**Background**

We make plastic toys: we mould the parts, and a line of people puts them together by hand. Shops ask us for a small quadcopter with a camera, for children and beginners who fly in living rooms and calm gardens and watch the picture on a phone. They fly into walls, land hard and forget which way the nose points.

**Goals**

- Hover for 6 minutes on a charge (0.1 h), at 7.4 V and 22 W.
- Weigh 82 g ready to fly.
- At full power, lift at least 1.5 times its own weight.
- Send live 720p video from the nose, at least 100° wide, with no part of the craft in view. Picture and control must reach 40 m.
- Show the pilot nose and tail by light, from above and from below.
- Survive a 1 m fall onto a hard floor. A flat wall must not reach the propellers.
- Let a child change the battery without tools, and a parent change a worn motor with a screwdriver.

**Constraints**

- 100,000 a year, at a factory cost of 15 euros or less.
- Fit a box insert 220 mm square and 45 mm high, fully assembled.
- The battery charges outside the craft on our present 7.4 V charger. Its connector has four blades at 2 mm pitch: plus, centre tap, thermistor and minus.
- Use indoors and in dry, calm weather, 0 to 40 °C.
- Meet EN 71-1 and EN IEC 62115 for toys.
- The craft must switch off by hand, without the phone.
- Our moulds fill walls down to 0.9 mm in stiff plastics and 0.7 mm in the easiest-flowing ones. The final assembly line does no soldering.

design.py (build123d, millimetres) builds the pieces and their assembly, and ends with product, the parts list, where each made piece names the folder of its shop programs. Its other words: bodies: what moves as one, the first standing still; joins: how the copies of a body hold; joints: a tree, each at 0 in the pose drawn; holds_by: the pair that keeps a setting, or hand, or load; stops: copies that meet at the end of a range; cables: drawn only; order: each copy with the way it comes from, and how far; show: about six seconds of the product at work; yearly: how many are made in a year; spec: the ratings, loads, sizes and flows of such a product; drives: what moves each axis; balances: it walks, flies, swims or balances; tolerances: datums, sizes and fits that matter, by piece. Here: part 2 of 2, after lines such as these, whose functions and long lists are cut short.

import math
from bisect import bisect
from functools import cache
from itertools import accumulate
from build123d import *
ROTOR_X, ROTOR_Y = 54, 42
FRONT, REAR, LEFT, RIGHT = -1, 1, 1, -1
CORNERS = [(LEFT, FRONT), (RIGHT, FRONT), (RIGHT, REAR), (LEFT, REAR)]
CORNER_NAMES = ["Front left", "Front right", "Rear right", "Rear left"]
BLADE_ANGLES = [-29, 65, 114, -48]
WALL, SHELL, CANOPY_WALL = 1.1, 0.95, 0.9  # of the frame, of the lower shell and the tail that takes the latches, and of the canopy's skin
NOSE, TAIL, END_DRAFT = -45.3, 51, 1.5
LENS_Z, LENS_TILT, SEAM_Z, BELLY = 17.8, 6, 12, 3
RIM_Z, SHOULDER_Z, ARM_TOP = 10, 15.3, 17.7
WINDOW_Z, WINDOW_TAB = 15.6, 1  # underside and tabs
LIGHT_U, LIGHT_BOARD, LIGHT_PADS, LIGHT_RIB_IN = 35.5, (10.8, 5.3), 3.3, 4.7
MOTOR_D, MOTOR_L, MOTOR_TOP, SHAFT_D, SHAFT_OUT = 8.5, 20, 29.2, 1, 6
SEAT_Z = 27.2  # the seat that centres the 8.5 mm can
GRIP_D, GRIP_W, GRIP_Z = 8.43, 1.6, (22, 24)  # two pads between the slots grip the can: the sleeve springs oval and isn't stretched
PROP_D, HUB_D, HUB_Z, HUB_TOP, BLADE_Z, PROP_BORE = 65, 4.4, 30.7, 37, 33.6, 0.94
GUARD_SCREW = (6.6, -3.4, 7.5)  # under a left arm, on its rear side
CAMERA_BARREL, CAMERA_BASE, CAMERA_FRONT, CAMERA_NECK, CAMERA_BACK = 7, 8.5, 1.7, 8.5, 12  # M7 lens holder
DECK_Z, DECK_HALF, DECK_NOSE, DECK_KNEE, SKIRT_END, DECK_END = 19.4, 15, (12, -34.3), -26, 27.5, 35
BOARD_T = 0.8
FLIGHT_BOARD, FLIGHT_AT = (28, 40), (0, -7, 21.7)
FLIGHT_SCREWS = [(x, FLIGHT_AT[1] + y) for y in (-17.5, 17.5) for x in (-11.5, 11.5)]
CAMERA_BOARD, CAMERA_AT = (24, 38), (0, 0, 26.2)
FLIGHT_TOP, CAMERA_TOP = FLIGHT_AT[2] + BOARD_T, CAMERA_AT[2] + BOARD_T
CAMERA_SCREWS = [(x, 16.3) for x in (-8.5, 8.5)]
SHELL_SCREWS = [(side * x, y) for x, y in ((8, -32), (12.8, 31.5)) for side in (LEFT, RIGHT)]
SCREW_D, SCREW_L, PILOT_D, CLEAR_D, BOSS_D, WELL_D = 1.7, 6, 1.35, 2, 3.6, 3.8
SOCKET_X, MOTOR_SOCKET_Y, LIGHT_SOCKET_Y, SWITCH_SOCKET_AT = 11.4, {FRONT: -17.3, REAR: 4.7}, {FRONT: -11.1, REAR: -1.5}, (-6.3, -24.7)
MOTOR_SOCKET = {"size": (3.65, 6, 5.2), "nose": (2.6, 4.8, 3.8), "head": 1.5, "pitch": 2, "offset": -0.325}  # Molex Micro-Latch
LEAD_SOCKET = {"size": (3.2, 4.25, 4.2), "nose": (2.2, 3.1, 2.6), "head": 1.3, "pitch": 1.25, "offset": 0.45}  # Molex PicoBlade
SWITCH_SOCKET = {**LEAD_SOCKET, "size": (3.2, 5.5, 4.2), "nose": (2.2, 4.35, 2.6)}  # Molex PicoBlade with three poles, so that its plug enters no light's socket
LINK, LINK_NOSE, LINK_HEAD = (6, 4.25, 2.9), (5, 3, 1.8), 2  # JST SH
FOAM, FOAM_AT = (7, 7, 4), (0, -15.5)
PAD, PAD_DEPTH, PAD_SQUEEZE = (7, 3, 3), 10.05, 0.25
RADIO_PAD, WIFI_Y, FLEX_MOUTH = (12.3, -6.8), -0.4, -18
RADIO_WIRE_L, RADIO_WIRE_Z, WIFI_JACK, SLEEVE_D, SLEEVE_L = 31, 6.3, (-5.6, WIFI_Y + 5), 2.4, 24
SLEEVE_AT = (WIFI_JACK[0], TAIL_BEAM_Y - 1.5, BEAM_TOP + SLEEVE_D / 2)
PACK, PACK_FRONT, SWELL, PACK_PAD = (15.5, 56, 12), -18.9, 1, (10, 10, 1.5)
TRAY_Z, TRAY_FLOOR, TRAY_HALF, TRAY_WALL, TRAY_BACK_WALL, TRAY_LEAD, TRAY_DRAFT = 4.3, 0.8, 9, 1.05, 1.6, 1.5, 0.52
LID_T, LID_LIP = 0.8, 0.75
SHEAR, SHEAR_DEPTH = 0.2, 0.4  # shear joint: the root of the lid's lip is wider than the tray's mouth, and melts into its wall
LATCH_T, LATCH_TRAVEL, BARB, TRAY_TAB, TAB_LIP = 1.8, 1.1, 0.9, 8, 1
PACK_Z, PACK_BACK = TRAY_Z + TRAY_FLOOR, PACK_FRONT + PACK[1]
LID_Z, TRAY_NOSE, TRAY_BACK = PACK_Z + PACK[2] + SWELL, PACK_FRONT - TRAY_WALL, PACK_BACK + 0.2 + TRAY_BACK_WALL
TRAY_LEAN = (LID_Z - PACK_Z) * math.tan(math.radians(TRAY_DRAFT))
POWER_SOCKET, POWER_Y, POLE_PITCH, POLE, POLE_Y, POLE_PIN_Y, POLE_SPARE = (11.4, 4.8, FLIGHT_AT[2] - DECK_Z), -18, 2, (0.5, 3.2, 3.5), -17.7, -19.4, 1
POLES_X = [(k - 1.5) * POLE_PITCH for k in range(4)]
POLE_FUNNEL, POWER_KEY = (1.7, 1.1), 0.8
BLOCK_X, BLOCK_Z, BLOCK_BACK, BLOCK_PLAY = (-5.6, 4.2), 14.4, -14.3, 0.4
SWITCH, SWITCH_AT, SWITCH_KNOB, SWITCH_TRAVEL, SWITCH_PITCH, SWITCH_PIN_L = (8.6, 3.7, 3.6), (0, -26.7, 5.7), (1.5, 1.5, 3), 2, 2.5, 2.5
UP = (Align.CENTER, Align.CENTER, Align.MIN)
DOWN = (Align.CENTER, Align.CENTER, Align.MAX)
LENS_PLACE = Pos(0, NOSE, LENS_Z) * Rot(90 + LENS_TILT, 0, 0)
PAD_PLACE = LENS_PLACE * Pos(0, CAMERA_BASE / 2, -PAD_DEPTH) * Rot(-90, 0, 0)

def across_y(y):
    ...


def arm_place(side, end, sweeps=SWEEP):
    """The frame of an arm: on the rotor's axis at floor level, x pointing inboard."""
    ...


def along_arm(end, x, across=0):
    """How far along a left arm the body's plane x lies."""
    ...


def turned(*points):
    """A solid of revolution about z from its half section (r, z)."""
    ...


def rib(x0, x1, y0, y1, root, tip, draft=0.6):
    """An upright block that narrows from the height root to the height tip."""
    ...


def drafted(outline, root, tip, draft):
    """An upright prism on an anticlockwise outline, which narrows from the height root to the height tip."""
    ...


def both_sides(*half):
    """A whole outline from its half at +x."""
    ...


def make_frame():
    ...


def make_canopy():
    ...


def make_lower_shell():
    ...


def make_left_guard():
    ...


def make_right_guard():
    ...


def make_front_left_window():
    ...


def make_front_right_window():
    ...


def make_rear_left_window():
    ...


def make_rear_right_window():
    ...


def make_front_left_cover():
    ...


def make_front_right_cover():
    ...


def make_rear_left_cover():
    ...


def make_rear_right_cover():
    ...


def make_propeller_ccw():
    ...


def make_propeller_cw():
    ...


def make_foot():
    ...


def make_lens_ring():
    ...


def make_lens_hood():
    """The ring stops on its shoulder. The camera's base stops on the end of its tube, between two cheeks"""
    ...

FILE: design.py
def case_front(inset=0.0):
    """Half the nose of the battery's case, cut off at the corner as a lead-in."""
    x, y, lead = TRAY_HALF - inset, TRAY_NOSE + inset, TRAY_LEAD - 0.6 * inset
    return (x - lead, y), (x, y + lead)


def case_room(inset):
    """Plan of the room at the case's rim, less an inset."""
    wall = TRAY_WALL - TRAY_LEAN + inset
    return both_sides(*case_front(wall), (TRAY_HALF - wall, TRAY_BACK - TRAY_BACK_WALL + TRAY_LEAN - inset))


def contact_window():
    """Bares the pack's contact block at the top of the case's nose."""
    return rib(BLOCK_X[0] - BLOCK_PLAY, POWER_SOCKET[0] / 2 + BLOCK_PLAY, TRAY_NOSE - 1, BLOCK_BACK + BLOCK_PLAY, DECK_Z, BLOCK_Z - BLOCK_PLAY, 1)


def make_battery_tray():
    """The hard case of the pack. Pinching its two ribbed tabs frees the latches."""
    edge, catch, tip, plate = TRAY_HALF, TAIL - SHELL - 0.2, TAIL + TRAY_TAB, TRAY_HALF - LATCH_T - LATCH_TRAVEL
    barb = [(edge, catch - 3), (edge + BARB, catch - 0.6), (edge + BARB, catch), (edge, catch)]
    grip = [(edge, tip - 5.6), (edge + 0.5, tip - 5.3), (edge + 0.5, tip - 4.7), (edge, tip - 4.2), (edge, tip - 1.7), (edge + TAB_LIP, tip - 1.4), (edge + TAB_LIP, tip - 0.4), (edge + TAB_LIP - 0.4, tip)]
    latch = [*barb, *grip, (edge - 1.1, tip), (edge - LATCH_T, TAIL + 0.5), (edge - LATCH_T, TRAY_BACK + 0.6), (edge - LATCH_T - 0.6, TRAY_BACK)]
    tail = [(plate, TAIL - 0.8), (plate, TAIL + 0.3)]
    with BuildPart() as tray:
        add(drafted(both_sides(*case_front(), *latch, (TRAY_WALL / 2, TRAY_BACK), (TRAY_WALL / 2, TAIL - 0.8), *tail), PACK_Z, LID_Z, TRAY_DRAFT))
        add(drafted(case_room(0), LID_Z, PACK_Z, TRAY_DRAFT), mode=Mode.SUBTRACT)
        add(drafted(both_sides(*case_front(), (edge, TRAY_BACK), (plate, TRAY_BACK), tail[1]), PACK_Z, TRAY_Z, 35))
        add(contact_window(), mode=Mode.SUBTRACT)
    return tray.part


def make_battery_lid():
    """Welded on the tray by ultrasound: the tip of its lip locates it, and the root is the shear joint.."""
    with BuildPart() as lid:
        add(drafted(case_room(0.05), LID_Z, LID_Z - LID_LIP, 2))
        add(drafted(case_room(-SHEAR), LID_Z, LID_Z - SHEAR_DEPTH, 2))
        add(drafted(case_room(0.05 + LID_LIP), LID_Z - LID_LIP, LID_Z, 2), mode=Mode.SUBTRACT)
        add(drafted(both_sides(*case_front(TRAY_LEAN), (TRAY_HALF - TRAY_LEAN, TRAY_BACK - TRAY_LEAN)), LID_Z, LID_Z + LID_T, 30))
        add(contact_window(), mode=Mode.SUBTRACT)
    return lid.part


def bare_board(size, holes, corner):
    with BuildPart() as board:
        with BuildSketch():
            RectangleRounded(*size, corner)
            if holes:
                with Locations(*holes):
                    Circle(CLEAR_D / 2, mode=Mode.SUBTRACT)
        extrude(amount=BOARD_T)
    return board.part


def make_flight_board():
    return bare_board(FLIGHT_BOARD, [(x, y - FLIGHT_AT[1]) for x, y in FLIGHT_SCREWS], 1.5)


def make_camera_board():
    return bare_board(CAMERA_BOARD, CAMERA_SCREWS, 1.5)


def make_light_board():
    return bare_board(LIGHT_BOARD, [], 1)


def foam_blank(size):
    with BuildPart() as foam:
        with BuildSketch():
            RectangleRounded(*size[:2], 1)
        extrude(amount=size[2])
    return foam.part


def make_barometer_foam():
    """It is stuck under the camera board."""
    return foam_blank(FOAM)


def make_camera_pad():
    """A rib of the canopy squeezes it, and so holds the camera down on its rest.."""
    return foam_blank(PAD)


def make_battery_pad():
    """The lid squeezes it onto the pack, and it gives as the cells swell.."""
    return foam_blank(PACK_PAD)


# Bought parts

def make_motor():
    """Can, end cap, and the tube that carries the hollow magnet and two sintered bushes.."""
    r, bush = MOTOR_D / 2, SHAFT_D / 2 + 0.02
    with BuildPart() as motor:
        add(turned((bush, 0.8), (1.25, 0.8), (1.25, 0), (r - 0.3, 0), (r, -0.3), (r, 0.3 - MOTOR_L), (r - 0.3, -MOTOR_L), (0, -MOTOR_L), (0, -19.2), (1.1, -19.2), (1.1, -17.5), (r - 0.35, -17.5), (r - 0.35, -0.6), (1.25, -0.6),
                   (1.25, -1.4), (3.15, -1.4), (3.15, -14.5), (bush, -14.5), (bush, -12.5), (0.9, -12.5), (0.9, -1.5), (bush, -1.5)))
    return motor.part


def make_motor_rotor():
    """Shaft, cup winding and commutator.."""
    r = SHAFT_D / 2
    with BuildPart() as rotor:
        add(turned((0, SHAFT_OUT), (r - 0.15, SHAFT_OUT), (r, SHAFT_OUT - 0.3), (r, -14.6), (1.2, -14.6), (1.2, -15), (3.3, -15), (3.3, -1.8), (3.75, -1.8), (3.75, -16), (0.9, -16), (0.9, -18.6), (r, -18.6), (r, -19.15), (0, -19.15)))
    return rotor.part


def make_camera():
    r = CAMERA_BARREL / 2
    with BuildPart() as camera:
        with BuildSketch(Plane.XZ):
            with BuildLine():
                Polyline((2, -CAMERA_FRONT - 0.5), (2.5, -CAMERA_FRONT), (r - 0.3, -CAMERA_FRONT), (r, -CAMERA_FRONT - 0.3), (r, -CAMERA_NECK), (0, -CAMERA_NECK), (0, -CAMERA_FRONT))
                TangentArc((0, -CAMERA_FRONT), (2, -CAMERA_FRONT - 0.5), tangent=(1, 0))
            make_face()
        revolve(axis=Axis.Z)
        with Locations((0, 0, -CAMERA_NECK)):
            Box(CAMERA_BASE, CAMERA_BASE, CAMERA_BACK - CAMERA_NECK, align=DOWN)
    return camera.part


def make_battery():
    """Two cells and their protection board in a sleeve, with a hard contact block. Each slot is a funnel that leads to a sprung fork.."""
    front, end, top = TRAY_NOSE + 0.1 - PACK_FRONT, POLE_Y + POLE[1] / 2 + POLE_SPARE - PACK_FRONT, LID_Z + LID_T - PACK_Z
    slot = [(POLE_FUNNEL[0] / 2, front), (POLE[0] / 2, front + POLE_FUNNEL[1]), (POLE[0] / 2, end)]
    with BuildPart() as pack:
        with BuildSketch(across_y(0)):
            with Locations((0, PACK[2] / 2)):
                RectangleRounded(PACK[0], PACK[2], 1.5)
        extrude(amount=-PACK[1])
        chamfer(pack.faces().sort_by(Axis.Y)[0].edges(), 1)
        add(rib(*BLOCK_X, front, BLOCK_BACK - PACK_FRONT, BLOCK_Z - PACK_Z, top, 0))
        with BuildSketch(Plane.XY.offset(top)):
            with Locations(*[(x, 0) for x in POLES_X]):
                Polygon(*slot, *[(-x, y) for x, y in slot[::-1]], align=None)
        extrude(amount=DECK_Z - POLE[2] - POLE_SPARE - PACK_Z - top, mode=Mode.SUBTRACT)
        # Room for the socket's key
        add(rib(BLOCK_X[1], POWER_SOCKET[0] / 2 + BLOCK_PLAY, front, end, DECK_Z - POLE[2] - PACK_Z, top, 0), mode=Mode.SUBTRACT)
    return pack.part


def make_battery_socket():
    """It hangs under the board from z = 0. A cheek on one side keys it."""
    with BuildPart() as socket:
        Box(*POWER_SOCKET, align=DOWN)
        with Locations(((POWER_SOCKET[0] - POWER_KEY) / 2, 0, -POWER_SOCKET[2])):
            Box(POWER_KEY, POWER_SOCKET[1], POLE[2] - POLE_SPARE, align=DOWN)
        add([Pos(x, POLE_Y - POWER_Y) * make_contact_pin() for x in POLES_X], mode=Mode.SUBTRACT)
    return socket.part


def make_contact_pin():
    """A blade with a pointed edge toward the pack. Its tail goes up to the underside of the board"""
    with BuildPart() as pin:
        with Locations((0, 0, -POWER_SOCKET[2] + 0.8)):
            Box(POLE[0], POLE[1], POLE[2] + 0.8, align=DOWN)
        chamfer(pin.faces().sort_by(Axis.Y)[-1].edges().filter_by(Axis.Z), 0.2)
        with Locations((0, POLE_PIN_Y - POLE_Y)):
            Box(POLE[0], 0.7, POWER_SOCKET[2] - 0.4, align=DOWN)
    return pin.part


def make_switch():
    """It stands on z = 0, with its pins up and its knob down."""
    with BuildPart() as switch:
        Box(*SWITCH, align=UP)
        Box(SWITCH_KNOB[0] + SWITCH_TRAVEL, SWITCH_KNOB[1] + 0.1, SWITCH[2] / 2, align=UP, mode=Mode.SUBTRACT)
        with Locations((0, 0, 0.4)):
            Box(SWITCH[0] - 1, SWITCH[1] - 0.8, SWITCH[2] / 2, align=UP, mode=Mode.SUBTRACT)
        with Locations((0, 0, SWITCH[2])), GridLocations(SWITCH_PITCH, 1, 3, 1):
            Box(0.5, 0.3, SWITCH_PIN_L, align=UP)
    return switch.part


def make_switch_knob():
    with BuildPart() as knob:
        with Locations((0, 0, 0.45)):
            Box(SWITCH[0] - SWITCH_TRAVEL - 1.5, SWITCH[1] - 0.9, SWITCH[2] / 2 - 0.1, align=UP)
            Box(*SWITCH_KNOB[:2], SWITCH_KNOB[2] + 0.45, align=DOWN)
    return knob.part


def make_antenna():
    with BuildPart() as antenna:
        Cylinder(SLEEVE_D / 2, SLEEVE_L, align=UP)
        chamfer(antenna.edges().filter_by(GeomType.CIRCLE), 0.3)
    return antenna.part


def make_socket(kind):
    """It hangs under the board from z = 0."""
    size, nose = kind["size"], kind["nose"]
    with BuildPart() as socket:
        Box(*size, align=DOWN)
        with Locations((0, 0, -size[2])):
            Box(*nose, align=UP, mode=Mode.SUBTRACT)
            with Locations((nose[0] / 2, 0)):
                Box(0.6, 1.2, nose[2], align=UP, mode=Mode.SUBTRACT)
    return socket.part


def make_plug(kind):
    size, nose = kind["size"], kind["nose"]
    with BuildPart() as plug:
        with Locations((0, 0, -size[2])):
            Box(nose[0] + 0.02, nose[1] + 0.02, nose[2], align=UP)
            Box(*size[:2], kind["head"], align=DOWN)
            with Locations((nose[0] / 2, 0)):
                Box(0.5, 1, nose[2], align=UP)
    return plug.part


def make_link_socket():
    """It stands on z = 0, with its mouth on y = 0 facing +y."""
    with BuildPart() as socket:
        Box(*LINK, align=(Align.CENTER, Align.MAX, Align.MIN))
        with Locations((0, 0, LINK[2] / 2 + 0.1)):
            Box(*LINK_NOSE, align=(Align.CENTER, Align.MAX, Align.CENTER), mode=Mode.SUBTRACT)
    return socket.part


def make_link_plug():
    with BuildPart() as plug:
        with Locations((0, 0, LINK[2] / 2 + 0.1)):
            Box(LINK_NOSE[0] + 0.02, LINK_NOSE[1], LINK_NOSE[2] + 0.02, align=(Align.CENTER, Align.MAX, Align.CENTER))
            Box(LINK[0], LINK_HEAD, LINK[2] - 0.3, align=(Align.CENTER, Align.MIN, Align.CENTER))
    return plug.part


def make_screw():
    with BuildPart() as screw:
        add(turned((0, -SCREW_L), (0.15, -SCREW_L), (SCREW_D / 2, 1.36 - SCREW_L), (SCREW_D / 2, 0), (1.6, 0), (1.6, 0.8), (1.1, 1.4), (0, 1.4)))
        with BuildSketch(Plane.XY.offset(0.6)):
            Rectangle(1.8, 0.45)
            Rectangle(0.45, 1.8)
        extrude(amount=1, mode=Mode.SUBTRACT)
    return screw.part


# Places
LIGHT_Z = (RIM_Z + WINDOW_Z) / 2
LIGHT_PLACE = Plane((LIGHT_U + BOARD_T / 2, 0, LIGHT_Z), x_dir=(0, -1, 0), z_dir=(-1, 0, 0)).location
MOTOR_SOCKETS, LIGHT_SOCKETS = ([Location((side * SOCKET_X, row[end], FLIGHT_AT[2]), 90 - 90 * end) for side, end in CORNERS] for row in (MOTOR_SOCKET_Y, LIGHT_SOCKET_Y))
SWITCH_SOCKET_PLACE = Location((*SWITCH_SOCKET_AT, FLIGHT_AT[2]), 90)
LINK_SPOTS = [(0, at[1] + size[1] / 2 - 0.7, at[2] + BOARD_T) for at, size in ((FLIGHT_AT, FLIGHT_BOARD), (CAMERA_AT, CAMERA_BOARD))]
ROTORS = [Location((side * ROTOR_X, end * ROTOR_Y, 0), angle) for (side, end), angle in zip(CORNERS, BLADE_ANGLES)]
ARMS = [arm_place(*corner) for corner in CORNERS]
MOTOR_PLACE = Pos(0, 0, MOTOR_TOP)


def cable(d, colour, *points):
    """A cable through (place, direction) pairs; nothing it touches moves."""
    return {"d": d, "finish": f"{colour} plastic", "through": [["airframe", [round(v, 2) for v in at], [round(v, 3) for v in Vector(way).normalized()]] for at, way in points]}


def placed(place, *points):
    return [(tuple((place * Pos(*at)).position), tuple(Vector(way).rotate(Axis.X, place.orientation.X).rotate(Axis.Z, place.orientation.Z))) for at, way in points]


def plug_foot(kind):
    return FLIGHT_AT[2] - kind["size"][2] - kind["head"]


def to_plug(side, end, kind, row, pin, lane, reach):
    """Along the side of the battery at the height lane, and up into a plug; plus, pin 1, lies nearer the middle."""
    y = row[end] - end * pin * kind["pitch"] / 2
    return [((side * SOCKET_X, y + end * reach, lane), (0, -end, 0.1)), ((side * SOCKET_X, y, plug_foot(kind)), (0, 0, 1))]


def motor_lead(corner, pin, colour):
    """AWG 26."""
    side, end = corner
    v, mouth = side * end * pin * 1.1, along_arm(end, DECK_HALF + 1.5)
    way = placed(arm_place(*corner), ((-2.2, v, MOTOR_TOP - MOTOR_L), (0, 0, -1)), ((0.3, v, 6.8), (1, 0, 0.15)), ((2.7, v, 8.2), (1, 0, 0.5)), ((4.7, v, 9.2), (1, 0, 0.9)), ((10, v, 11.8), (1, 0, 0)), ((20, v, 11.2), (1, 0, -0.15)),
                 ((LIGHT_U - 3, v, 9.6), (1, 0, 0)), ((LIGHT_U + 1.5, v, 9.6), (1, 0, 0)), ((mouth + 1, v, 10.4 - 0.3 * pin), (1, 0, 0.35)))
    return cable(0.8, colour, *way, *to_plug(side, end, MOTOR_SOCKET, MOTOR_SOCKET_Y, pin, 12 - 0.5 * pin, 3 + 0.5 * pin))


def light_lead(corner, pin, colour):
    """All four boards stand the same way in their arms, so plus lies at +y of the arm's frame on both sides of the craft."""
    side, end = corner
    start = placed(arm_place(*corner), ((LIGHT_U + BOARD_T / 2, pin * LIGHT_PADS, LIGHT_Z), (1, 0, 0)), ((along_arm(end, DECK_HALF + 1), side * end * 1.5 + pin * 0.9, 12.6 + 0.4 * pin), (1, 0, 0)))
    beside = ((side * (SOCKET_X + 1.4), MOTOR_SOCKET_Y[end], 13 - 0.5 * pin), (0, -end, 0))
    return cable(0.5, colour, *start, beside, *to_plug(side, end, LEAD_SOCKET, LIGHT_SOCKET_Y, pin, 13.4 - 0.4 * pin, 2.6))


def switch_lead(pin, colour):
    """To the plug's outer poles, with a loop of slack, so that it is plugged in before the lower shell is shut."""
    (x, y, z), (to_x, to_y) = SWITCH_AT, SWITCH_SOCKET_AT
    x, z, high = x + (pin - 1) * SWITCH_PITCH / 2, z + SWITCH[2] + SWITCH_PIN_L, 14.2 - 0.4 * pin
    loop = [((x + 2.4, y, high), (1, 0, 0)), ((6.5, y, high), (1, 0, 0)), ((8.5, y + 2, high - 0.4), (0, 1, -0.2)), ((6.5, y + 4, high - 0.8), (-1, 0, 0))]
    to_x += pin * SWITCH_SOCKET["pitch"]
    return cable(0.5, colour, ((x, y, z), (0, 0, 1)), *loop, ((to_x + 3, to_y + 0.7 - 0.6 * pin, 13.4 - 0.4 * pin), (-1, -0.1, 0)), ((to_x, to_y, plug_foot(SWITCH_SOCKET)), (0, 0, 1)))


def link_lead(x, colour):
    (_, y0, z0), (_, y1, z1) = LINK_SPOTS
    rise = LINK[2] / 2 + 0.1
    return cable(0.6, colour, ((x, y0 + LINK_HEAD, z0 + rise), (0, 1, 0)), ((x, y1 + LINK_HEAD, z0 + rise), (0, 1, 0)), ((x, y1 + LINK_HEAD + 2.3, (z0 + z1) / 2 + rise), (0, 0, 1)), ((x, y1 + LINK_HEAD, z1 + rise), (0, -1, 0)))


def flex_lead(x):
    top = LENS_PLACE * Pos(x, CAMERA_BASE / 2, 0.15 - CAMERA_BACK)
    return cable(0.3, "#c8781e", (tuple(top.position), (0, 0, 1)), ((x, -29.5, CAMERA_TOP + 0.3), (0, 1, 0.1)), ((x, FLEX_MOUTH, CAMERA_TOP + 0.5), (0, 1, 0)))


def antennas():
    """The radio's stiff quarter-wave wire stands square off the boards' ground planes, and its free end lies along the belly."""
    (x, y), bend = RADIO_PAD, 2.5
    run = RADIO_WIRE_L - (FLIGHT_AT[2] - RADIO_WIRE_Z - bend) - bend * math.pi / 2
    radio = cable(0.6, "grey", ((x, y, FLIGHT_AT[2]), (0, 0, -1)), ((x, y, RADIO_WIRE_Z + bend), (0, 0, -1)), ((x + 0.3, y + bend, RADIO_WIRE_Z), (0.1, 1, 0)), ((x + 1.5, y + bend + run, RADIO_WIRE_Z), (0, 1, 0)))
    (x, y), high = WIFI_JACK, CAMERA_TOP + 2.7
    return [radio, cable(0.8, "black", *[(at, (0, 1, 0)) for at in ((x, y, high), (x, SLEEVE_AT[1] - 8, high), SLEEVE_AT)])]


if __name__ == "__main__":
    motor, rotor, cw, ccw, foot = make_motor(), make_motor_rotor(), make_propeller_cw(), make_propeller_ccw(), make_foot()
    light, pole, link_socket, link_plug, screw = make_light_board(), make_contact_pin(), make_link_socket(), make_link_plug(), make_screw()
    motor_socket, motor_plug, socket, plug = make_socket(MOTOR_SOCKET), make_plug(MOTOR_SOCKET), make_socket(LEAD_SOCKET), make_plug(LEAD_SOCKET)
    assembly = Compound(children=[
        Location() * make_frame(),  # Frame-1
        Location() * make_canopy(),  # Canopy-1
        Location() * make_lower_shell(),  # Lower shell-1
        Location() * make_left_guard(),  # Left guard-1
        Location() * make_right_guard(),  # Right guard-1
        ARMS[0] * make_front_left_window(),  # Front left window-1
        ARMS[1] * make_front_right_window(),  # Front right window-1
        ARMS[2] * make_rear_right_window(),  # Rear right window-1
        ARMS[3] * make_rear_left_window(),  # Rear left window-1
        ARMS[0] * make_front_left_cover(),  # Front left cover-1
        ARMS[1] * make_front_right_cover(),  # Front right cover-1
        ARMS[2] * make_rear_right_cover(),  # Rear right cover-1
        ARMS[3] * make_rear_left_cover(),  # Rear left cover-1
        *[arm * foot for arm in ARMS],  # Foot
        *[arm * MOTOR_PLACE * motor for arm in ARMS[0::2]],  # Motor CW
        *[arm * MOTOR_PLACE * motor for arm in ARMS[1::2]],  # Motor CCW
        *[place * MOTOR_PLACE * rotor for place in ROTORS[0::2]],  # Motor shaft CW
        *[place * MOTOR_PLACE * rotor for place in ROTORS[1::2]],  # Motor shaft CCW
        *[place * cw for place in ROTORS[0::2]],  # Propeller CW
        *[place * ccw for place in ROTORS[1::2]],  # Propeller CCW
        *[arm * LIGHT_PLACE * light for arm in ARMS[:2]],  # Green light board
        *[arm * LIGHT_PLACE * light for arm in ARMS[2:]],  # Red light board
        Pos(*FLIGHT_AT) * make_flight_board(),  # Flight board-1
        Pos(*CAMERA_AT) * make_camera_board(),  # Camera board-1
        Pos(*FOAM_AT, CAMERA_AT[2] - FOAM[2]) * make_barometer_foam(),  # Barometer foam-1
        *[place * motor_socket for place in MOTOR_SOCKETS],  # Motor socket
        *[place * motor_plug for place in MOTOR_SOCKETS],  # Motor plug
        *[place * socket for place in LIGHT_SOCKETS],  # Lead socket
        *[place * plug for place in LIGHT_SOCKETS],  # Lead plug
        SWITCH_SOCKET_PLACE * make_socket(SWITCH_SOCKET),  # Switch socket-1
        SWITCH_SOCKET_PLACE * make_plug(SWITCH_SOCKET),  # Switch plug-1
        *[Pos(*at) * link_socket for at in LINK_SPOTS],  # Link socket
        *[Pos(*at) * link_plug for at in LINK_SPOTS],  # Link plug
        LENS_PLACE * make_lens_ring(),  # Lens ring-1
        LENS_PLACE * make_lens_hood(),  # Lens hood-1
        LENS_PLACE * make_camera(),  # Camera-1
        PAD_PLACE * make_camera_pad(),  # Camera pad-1
        Pos(*SLEEVE_AT) * Rot(-90, 0, 0) * make_antenna(),  # Antenna-1
        Location() * make_battery_tray(),  # Battery tray-1
        Location() * make_battery_lid(),  # Battery lid-1
        Pos(0, PACK_FRONT, PACK_Z) * make_battery(),  # Battery-1
        Pos(0, PACK_FRONT + PACK[1] / 2, PACK_Z + PACK[2]) * make_battery_pad(),  # Battery pad-1
        Pos(0, POWER_Y, FLIGHT_AT[2]) * make_battery_socket(),  # Battery socket-1
        *[Pos(x, POLE_Y, FLIGHT_AT[2]) * pole for x in POLES_X],  # Contact pin
        Pos(*SWITCH_AT) * make_switch(),  # Power switch-1
        Pos(*SWITCH_AT) * Pos(-SWITCH_TRAVEL / 2, 0) * make_switch_knob(),  # Power switch knob-1
        *[Pos(x, y, FLIGHT_TOP) * screw for x, y in FLIGHT_SCREWS],  # Screw
        *[Pos(x, y, CAMERA_TOP) * screw for x, y in CAMERA_SCREWS],  # Screw
        *[Pos(x, y, DECK_Z - WALL) * Rot(180, 0, 0) * screw for x, y in SHELL_SCREWS],  # Screw
        *[arm * Pos(GUARD_SCREW[0], side * GUARD_SCREW[1], GUARD_SCREW[2]) * Rot(180, 0, 0) * screw for arm, (side, _) in zip(ARMS, CORNERS)],  # Screw
    ])


def made(name, material, finish):
    return {name: {"folder": name.lower().replace(" ", "_"), "material": material, "finish": finish}}


def copies(name, first, last):
    return [f"{name}-{k}" for k in range(first, last + 1)]


BLACK, ABOVE, BELOW, BEHIND = "#17181a plastic", [0, 0, 1], [0, 0, -1], [0, 1, 0]
AHEAD = [0, -math.cos(math.radians(LENS_TILT)), -math.sin(math.radians(LENS_TILT))]
HANDS = [("CW", 1), ("CCW", 1), ("CW", 2), ("CCW", 2)]
MOTORS, SHAFTS, PROPELLERS = ([f"{name} {hand}-{k}" for hand, k in HANDS] for name in ("Motor", "Motor shaft", "Propeller"))
AXES = [f"{name.lower()} rotor" for name in CORNER_NAMES]
GUARDS = ["Left guard-1" if side == LEFT else "Right guard-1" for side, _ in CORNERS]
MOTOR_NAME = "8520 brushed coreless motor {}, 7.4 V, 1.3 A, 40000 rpm, 2 mN m"
INLET_NAME = "4-pole blade battery socket for boards, keyed, 2 mm pitch, 7 A, with gold-plated pins"
SWITCH_NAME = "SS12D00 slide switch with detent, 50 V 0.5 A"
BOARD_SOCKETS, SWITCH_PARTS = [*copies("Motor socket", 1, 4), *copies("Lead socket", 1, 4), "Switch socket-1"], ["Power switch-1", "Power switch knob-1"]
LEAD_COLOURS = {"CW": ("red", "blue"), "CCW": ("white", "black")}

product = {
    "name": "Toy camera quadcopter drone",
    "yearly": 100000,
    "pieces": {
        **made("Frame", "ABS", BLACK), **made("Canopy", "ABS", BLACK), **made("Lower shell", "ABS", BLACK), **made("Battery tray", "PP", BLACK), **made("Battery lid", "PP", BLACK),
        **made("Left guard", "PP", BLACK), **made("Right guard", "PP", BLACK), **made("Propeller CW", "PP", BLACK), **made("Propeller CCW", "PP", BLACK),
        **{k: v for name in CORNER_NAMES for part in ("window", "cover") for k, v in made(f"{name} {part}", "PC", "clear").items()},
        **made("Foot", "TPE", "#6f7a7c plastic"),
        **made("Lens ring", "ABS", "silver paint"), **made("Lens hood", "ABS", BLACK),
        **made("Barometer foam", "foam", "dark grey foam"), **made("Camera pad", "foam", "dark grey foam"), **made("Battery pad", "foam", "dark grey foam"),
        **made("Flight board", "FR4", "dark green plastic"), **made("Camera board", "FR4", "black plastic"), **made("Green light board", "FR4", "dark green plastic"), **made("Red light board", "FR4", "red plastic"),
        **{f"Motor {hand}": {"bought": MOTOR_NAME.format(hand), "material": "steel", "finish": "nickel", "grams": 4.2} for hand in LEAD_COLOURS},
        **{f"Motor shaft {hand}": {"bought": MOTOR_NAME.format(hand), "material": "steel", "finish": "copper", "grams": 0.8} for hand in LEAD_COLOURS},
        "Camera": {"bought": "OV2640 camera module, 720p, 120 deg M7 lens, 24-way flex", "material": "PC", "finish": "black plastic", "grams": 1},
        "Antenna": {"bought": "2.4 GHz Wi-Fi antenna, 2.4 x 24 sleeve on 0.8 mm coax with MHF plug", "material": "brass", "finish": "brass", "grams": 0.2},
        "Battery": {"bought": "LiPo battery 2S 7.4 V 0.35 Ah 25C with protection, and a keyed 4-pole blade plug for plus, balance tap, thermistor and minus", "material": "PVC", "finish": "light grey plastic", "grams": 19},
        "Battery socket": {"bought": INLET_NAME, "material": "PA6", "finish": "black plastic", "grams": 0.15},
        "Contact pin": {"bought": INLET_NAME, "material": "brass", "finish": "brass", "grams": 0.06},
        "Power switch": {"bought": SWITCH_NAME, "material": "steel", "finish": "nickel", "grams": 0.2},
        "Power switch knob": {"bought": SWITCH_NAME, "material": "acetal (POM)", "finish": "black plastic", "grams": 0.05},
        "Motor socket": {"bought": "Molex Micro-Latch 53253-0270 socket, 2-pole, 2 mm pitch, 2 A", "material": "PA6", "finish": "white plastic", "grams": 0.14},
        "Motor plug": {"bought": "Molex Micro-Latch 51065-0200 plug, 2-pole, 2 mm pitch, 2 A", "material": "PA6", "finish": "white plastic", "grams": 0.08},
        "Lead socket": {"bought": "Molex PicoBlade 53047-0210 socket, 2-pole", "material": "PA6", "finish": "white plastic", "grams": 0.07},
        "Lead plug": {"bought": "Molex PicoBlade 51021-0200 plug, 2-pole", "material": "PA6", "finish": "white plastic", "grams": 0.04},
        "Switch socket": {"bought": "Molex PicoBlade 53047-0310 socket, 3-pole", "material": "PA6", "finish": "white plastic", "grams": 0.09},
        "Switch plug": {"bought": "Molex PicoBlade 51021-0300 plug, 3-pole", "material": "PA6", "finish": "white plastic", "grams": 0.05},
        "Link socket": {"bought": "JST SH SM04B-SRSS-TB socket, 4-pole", "material": "PA6", "finish": "white plastic", "grams": 0.1},
        "Link plug": {"bought": "JST SH SHR-04V-S plug, 4-pole", "material": "PA6", "finish": "white plastic", "grams": 0.05},
        "Screw": {"bought": f"TAPPING {SCREW_D}x{SCREW_L}"},
    },
    # The close sizes, checked with plug gauges: the pods' seats and pads on the cans, and the propellers' bores, which keep 0.03 of grip at the least
    "tolerances": {
        "Frame": {"features": [{"at": [side * ROTOR_X, end * ROTOR_Y, z], "d": d, "size": [-0.045, 0.045]} for side, end in CORNERS for d, z in ((MOTOR_D, SEAT_Z + 1), (GRIP_D, sum(GRIP_Z) / 2))]},
        **{f"Propeller {hand}": {"features": [{"at": [0, 0, BLADE_Z], "d": PROP_BORE, "size": [-0.03, 0.03]}]} for hand in LEAD_COLOURS},
    },
    "bodies": {"airframe": ["Frame-1"], **{axis: [shaft, propeller] for axis, shaft, propeller in zip(AXES, SHAFTS, PROPELLERS)}, "switch knob": ["Power switch knob-1"]},
    "joins": [
        *[[motor, "Frame-1", "press"] for motor in MOTORS],
        *[[propeller, shaft, "press"] for propeller, shaft in zip(PROPELLERS, SHAFTS)],
        ["Left guard-1", "Frame-1", "press"], ["Right guard-1", "Frame-1", "press"],
        *[[foot, guard, "press"] for foot, guard in zip(copies("Foot", 1, 4), GUARDS)],
        *[[socket, "Flight board-1", "solder"] for socket in [*BOARD_SOCKETS, "Battery socket-1", "Link socket-1"]], ["Link socket-2", "Camera board-1", "solder"],
        # The plugs hold by their own friction latches
        *[[socket.replace("socket", "plug"), socket, "press"] for socket in [*BOARD_SOCKETS, *copies("Link socket", 1, 2)]],
        # The windows are bonded all round, and so close the arms' roofs
        *[[f"{name} window-1", "Frame-1", "glue"] for name in CORNER_NAMES],
        # The foams are self-adhesive
        ["Barometer foam-1", "Camera board-1", "glue"], ["Camera pad-1", "Camera-1", "glue"], ["Battery pad-1", "Battery-1", "glue"],
        ["Lens ring-1", "Lens hood-1", "glue"], ["Camera-1", "Lens hood-1", "press"], ["Antenna-1", "Frame-1", "glue"], ["Battery lid-1", "Battery tray-1", "weld"],
        ["Battery tray-1", "Lower shell-1", "snap"], ["Battery tray-1", "Canopy-1", "snap"],
    ],

    # Each axis points so that a positive turn lifts
    "joints": [
        *[{"name": axis, "type": "hinge", "on": "airframe", "moves": axis, "at": [side * ROTOR_X, end * ROTOR_Y, MOTOR_TOP], "axis": BELOW if hand == "CW" else ABOVE} for axis, (side, end), (hand, _) in zip(AXES, CORNERS, HANDS)],
        {"name": "power switch", "type": "slide", "on": "airframe", "moves": "switch knob", "at": SWITCH_AT, "axis": [1, 0, 0], "range": [0, SWITCH_TRAVEL], "holds_by": SWITCH_PARTS},  # on at 0
    ],
    "stops": [{"joint": "power switch", "at": at, "between": SWITCH_PARTS} for at in (0, SWITCH_TRAVEL)],
    # The speed is the bare motor's; with its propeller it turns 19500 rpm hovering, at 1.1 mN m, and 26000 rpm at the peak torque, at which the four lift 165 g
    "drives": [{"joint": axis, "by": [motor, shaft], "rated": 0.0012, "peak": 0.002, "speed": 40000 * 6} for axis, motor, shaft in zip(AXES, MOTORS, SHAFTS)],
    "balances": True,
    # Rails: VBAT 7.4 V from the pack, 2.9 A hovering and 6 A at most, through its own protection, the battery socket on the flight board and the load switch Q6.
    #   Flight board 3.3 V, 50 mA, from its regulator: controller, gyro, barometer, radio.
    #   Camera board 3.3 V, 350 mA, from its step-down converter, and 2.8 V and 1.2 V for the camera; fed by the four-wire link.
    #   The pack's balance tap and thermistor are read by its charger, outside the craft.
    # Motors, 1.4 A each at full power: low-side MOSFETs Q1 to Q4, motor sockets 1 to 4 (2 A), one pair along each arm.
    #   A blocked motor would draw 5 A: its own resettable fuse, F1 to F4, holds 1.75 A and trips from 3.5 A.
    # Lights, 8 mA each: MOSFET Q5, lead sockets 1 to 4, one pair to each arm's root. Camera: flex to the camera board.
    # Antennas: a wire soldered to the flight board, and a coax plugged onto the Wi-Fi module.
    # Stop: the power switch, on the outer poles of the switch socket, works the gate of Q6 and cuts every rail; so does a broken lead. The four gates have pull-downs.
    #   The stop by radio is the firmware's, which is not part of this design.
    "cables": [
        *[motor_lead(corner, pin, colour) for corner, (hand, _) in zip(CORNERS, HANDS) for pin, colour in zip((1, -1), LEAD_COLOURS[hand])],
        *[light_lead(corner, pin, colour) for corner in CORNERS for pin, colour in ((1, "red"), (-1, "black"))],
        switch_lead(1, "yellow"), switch_lead(-1, "black"),
        *[link_lead(k - 1.5, colour) for k, colour in enumerate(("red", "black", "yellow", "white"))],
        *[flex_lead(x / 2) for x in range(-5, 6)], *antennas(),
    ],
    "order": [
        # The frame upright: boards and antenna
        {"put": ["Frame-1"]},
        {"group": "flight board", "steps": [{"put": ["Flight board-1"]}, {"put": ["Link socket-1"], "from": ABOVE, "travel": 8}, {"put": BOARD_SOCKETS, "from": BELOW, "travel": 8},
                                            {"put": ["Battery socket-1", *copies("Contact pin", 1, 4)], "from": BELOW, "travel": 8}]},
        {"put": ["@flight board"], "from": ABOVE, "travel": 20},
        {"put": copies("Screw", 1, 4), "from": ABOVE, "travel": 15},
        {"put": ["Link plug-1"], "from": BEHIND, "travel": 8},
        {"group": "camera board", "steps": [{"put": ["Camera board-1"]}, {"put": ["Link socket-2"], "from": ABOVE, "travel": 8}, {"put": ["Barometer foam-1"], "from": BELOW, "travel": 8}]},
        {"put": ["@camera board"], "from": ABOVE, "travel": 15},
        {"put": copies("Screw", 5, 6), "from": ABOVE, "travel": 15},
        {"put": ["Link plug-2"], "from": BEHIND, "travel": 8},
        {"put": ["Antenna-1"], "from": ABOVE, "travel": 10},
        # The frame on its back, so that each piece lies in place by its weight until guards and lower shell shut it in
        {"put": [f"{name} window-1" for name in CORNER_NAMES], "from": BELOW, "travel": 15},
        *[{"put": [motor, shaft], "from": BELOW, "travel": 32} for motor, shaft in zip(MOTORS, SHAFTS)],
        {"put": [*copies("Green light board", 1, 2), *copies("Red light board", 1, 2)], "from": BELOW, "travel": 12},
        {"put": [*copies("Motor plug", 1, 4), *copies("Lead plug", 1, 4), "Switch plug-1"], "from": BELOW, "travel": 15},
        {"put": [f"{name} cover-1" for name in CORNER_NAMES], "from": BELOW, "travel": 15},
        {"put": ["Left guard-1", "Right guard-1"], "from": BELOW, "travel": 35},
        {"put": copies("Screw", 11, 14), "from": BELOW, "travel": 15},
        {"put": copies("Foot", 1, 4), "from": BELOW, "travel": 10},
        {"group": "lower shell", "steps": [{"put": ["Lower shell-1"]}, {"put": SWITCH_PARTS, "from": ABOVE, "travel": 20}]},
        {"put": ["@lower shell"], "from": BELOW, "travel": 25},
        # Upright again, with the lower shell in a nest that is open under the four screws
        {"group": "camera", "steps": [{"put": ["Lens hood-1"]}, {"put": ["Lens ring-1"], "from": AHEAD, "travel": 6}, {"put": ["Camera-1"], "from": [-v for v in AHEAD], "travel": 10}]},
        {"put": ["@camera"], "from": [0, AHEAD[2], -AHEAD[1]], "travel": 25},
        {"put": ["Camera pad-1"], "from": ABOVE, "travel": 12},
        {"put": ["Canopy-1"], "from": ABOVE, "travel": 30},
        {"put": copies("Screw", 7, 10), "from": BELOW, "travel": 25},
        {"put": PROPELLERS, "from": ABOVE, "travel": 12},
        {"group": "battery", "steps": [{"put": ["Battery tray-1"]}, {"put": ["Battery-1"], "from": ABOVE, "travel": 20}, {"put": ["Battery pad-1"], "from": ABOVE, "travel": 8}, {"put": ["Battery lid-1"], "from": ABOVE, "travel": 8}]},
        {"put": ["@battery"], "from": BEHIND, "travel": 80},
    ],
    "show": [
        {"light": True, "seconds": 0.5},
        {"move": {axis: 720 for axis in AXES}, "seconds": 1},
        {"move": {axis: 2880 for axis in AXES}, "seconds": 1.5, "steady": True},
        {"move": {axis: 5760 if hand == "CW" else 4320 for axis, (hand, _) in zip(AXES, HANDS)}, "seconds": 1.5, "steady": True},
        {"move": {axis: 6480 if hand == "CW" else 5040 for axis, (hand, _) in zip(AXES, HANDS)}, "seconds": 1},
        {"move": {"power switch": SWITCH_TRAVEL}, "seconds": 0.5},
        {"light": False, "seconds": 0.5},
    ],
    "spec": {"grams": 82, "volts": 7.4, "watts": 22, "run_hours": 0.1, "use": "toy"},
}
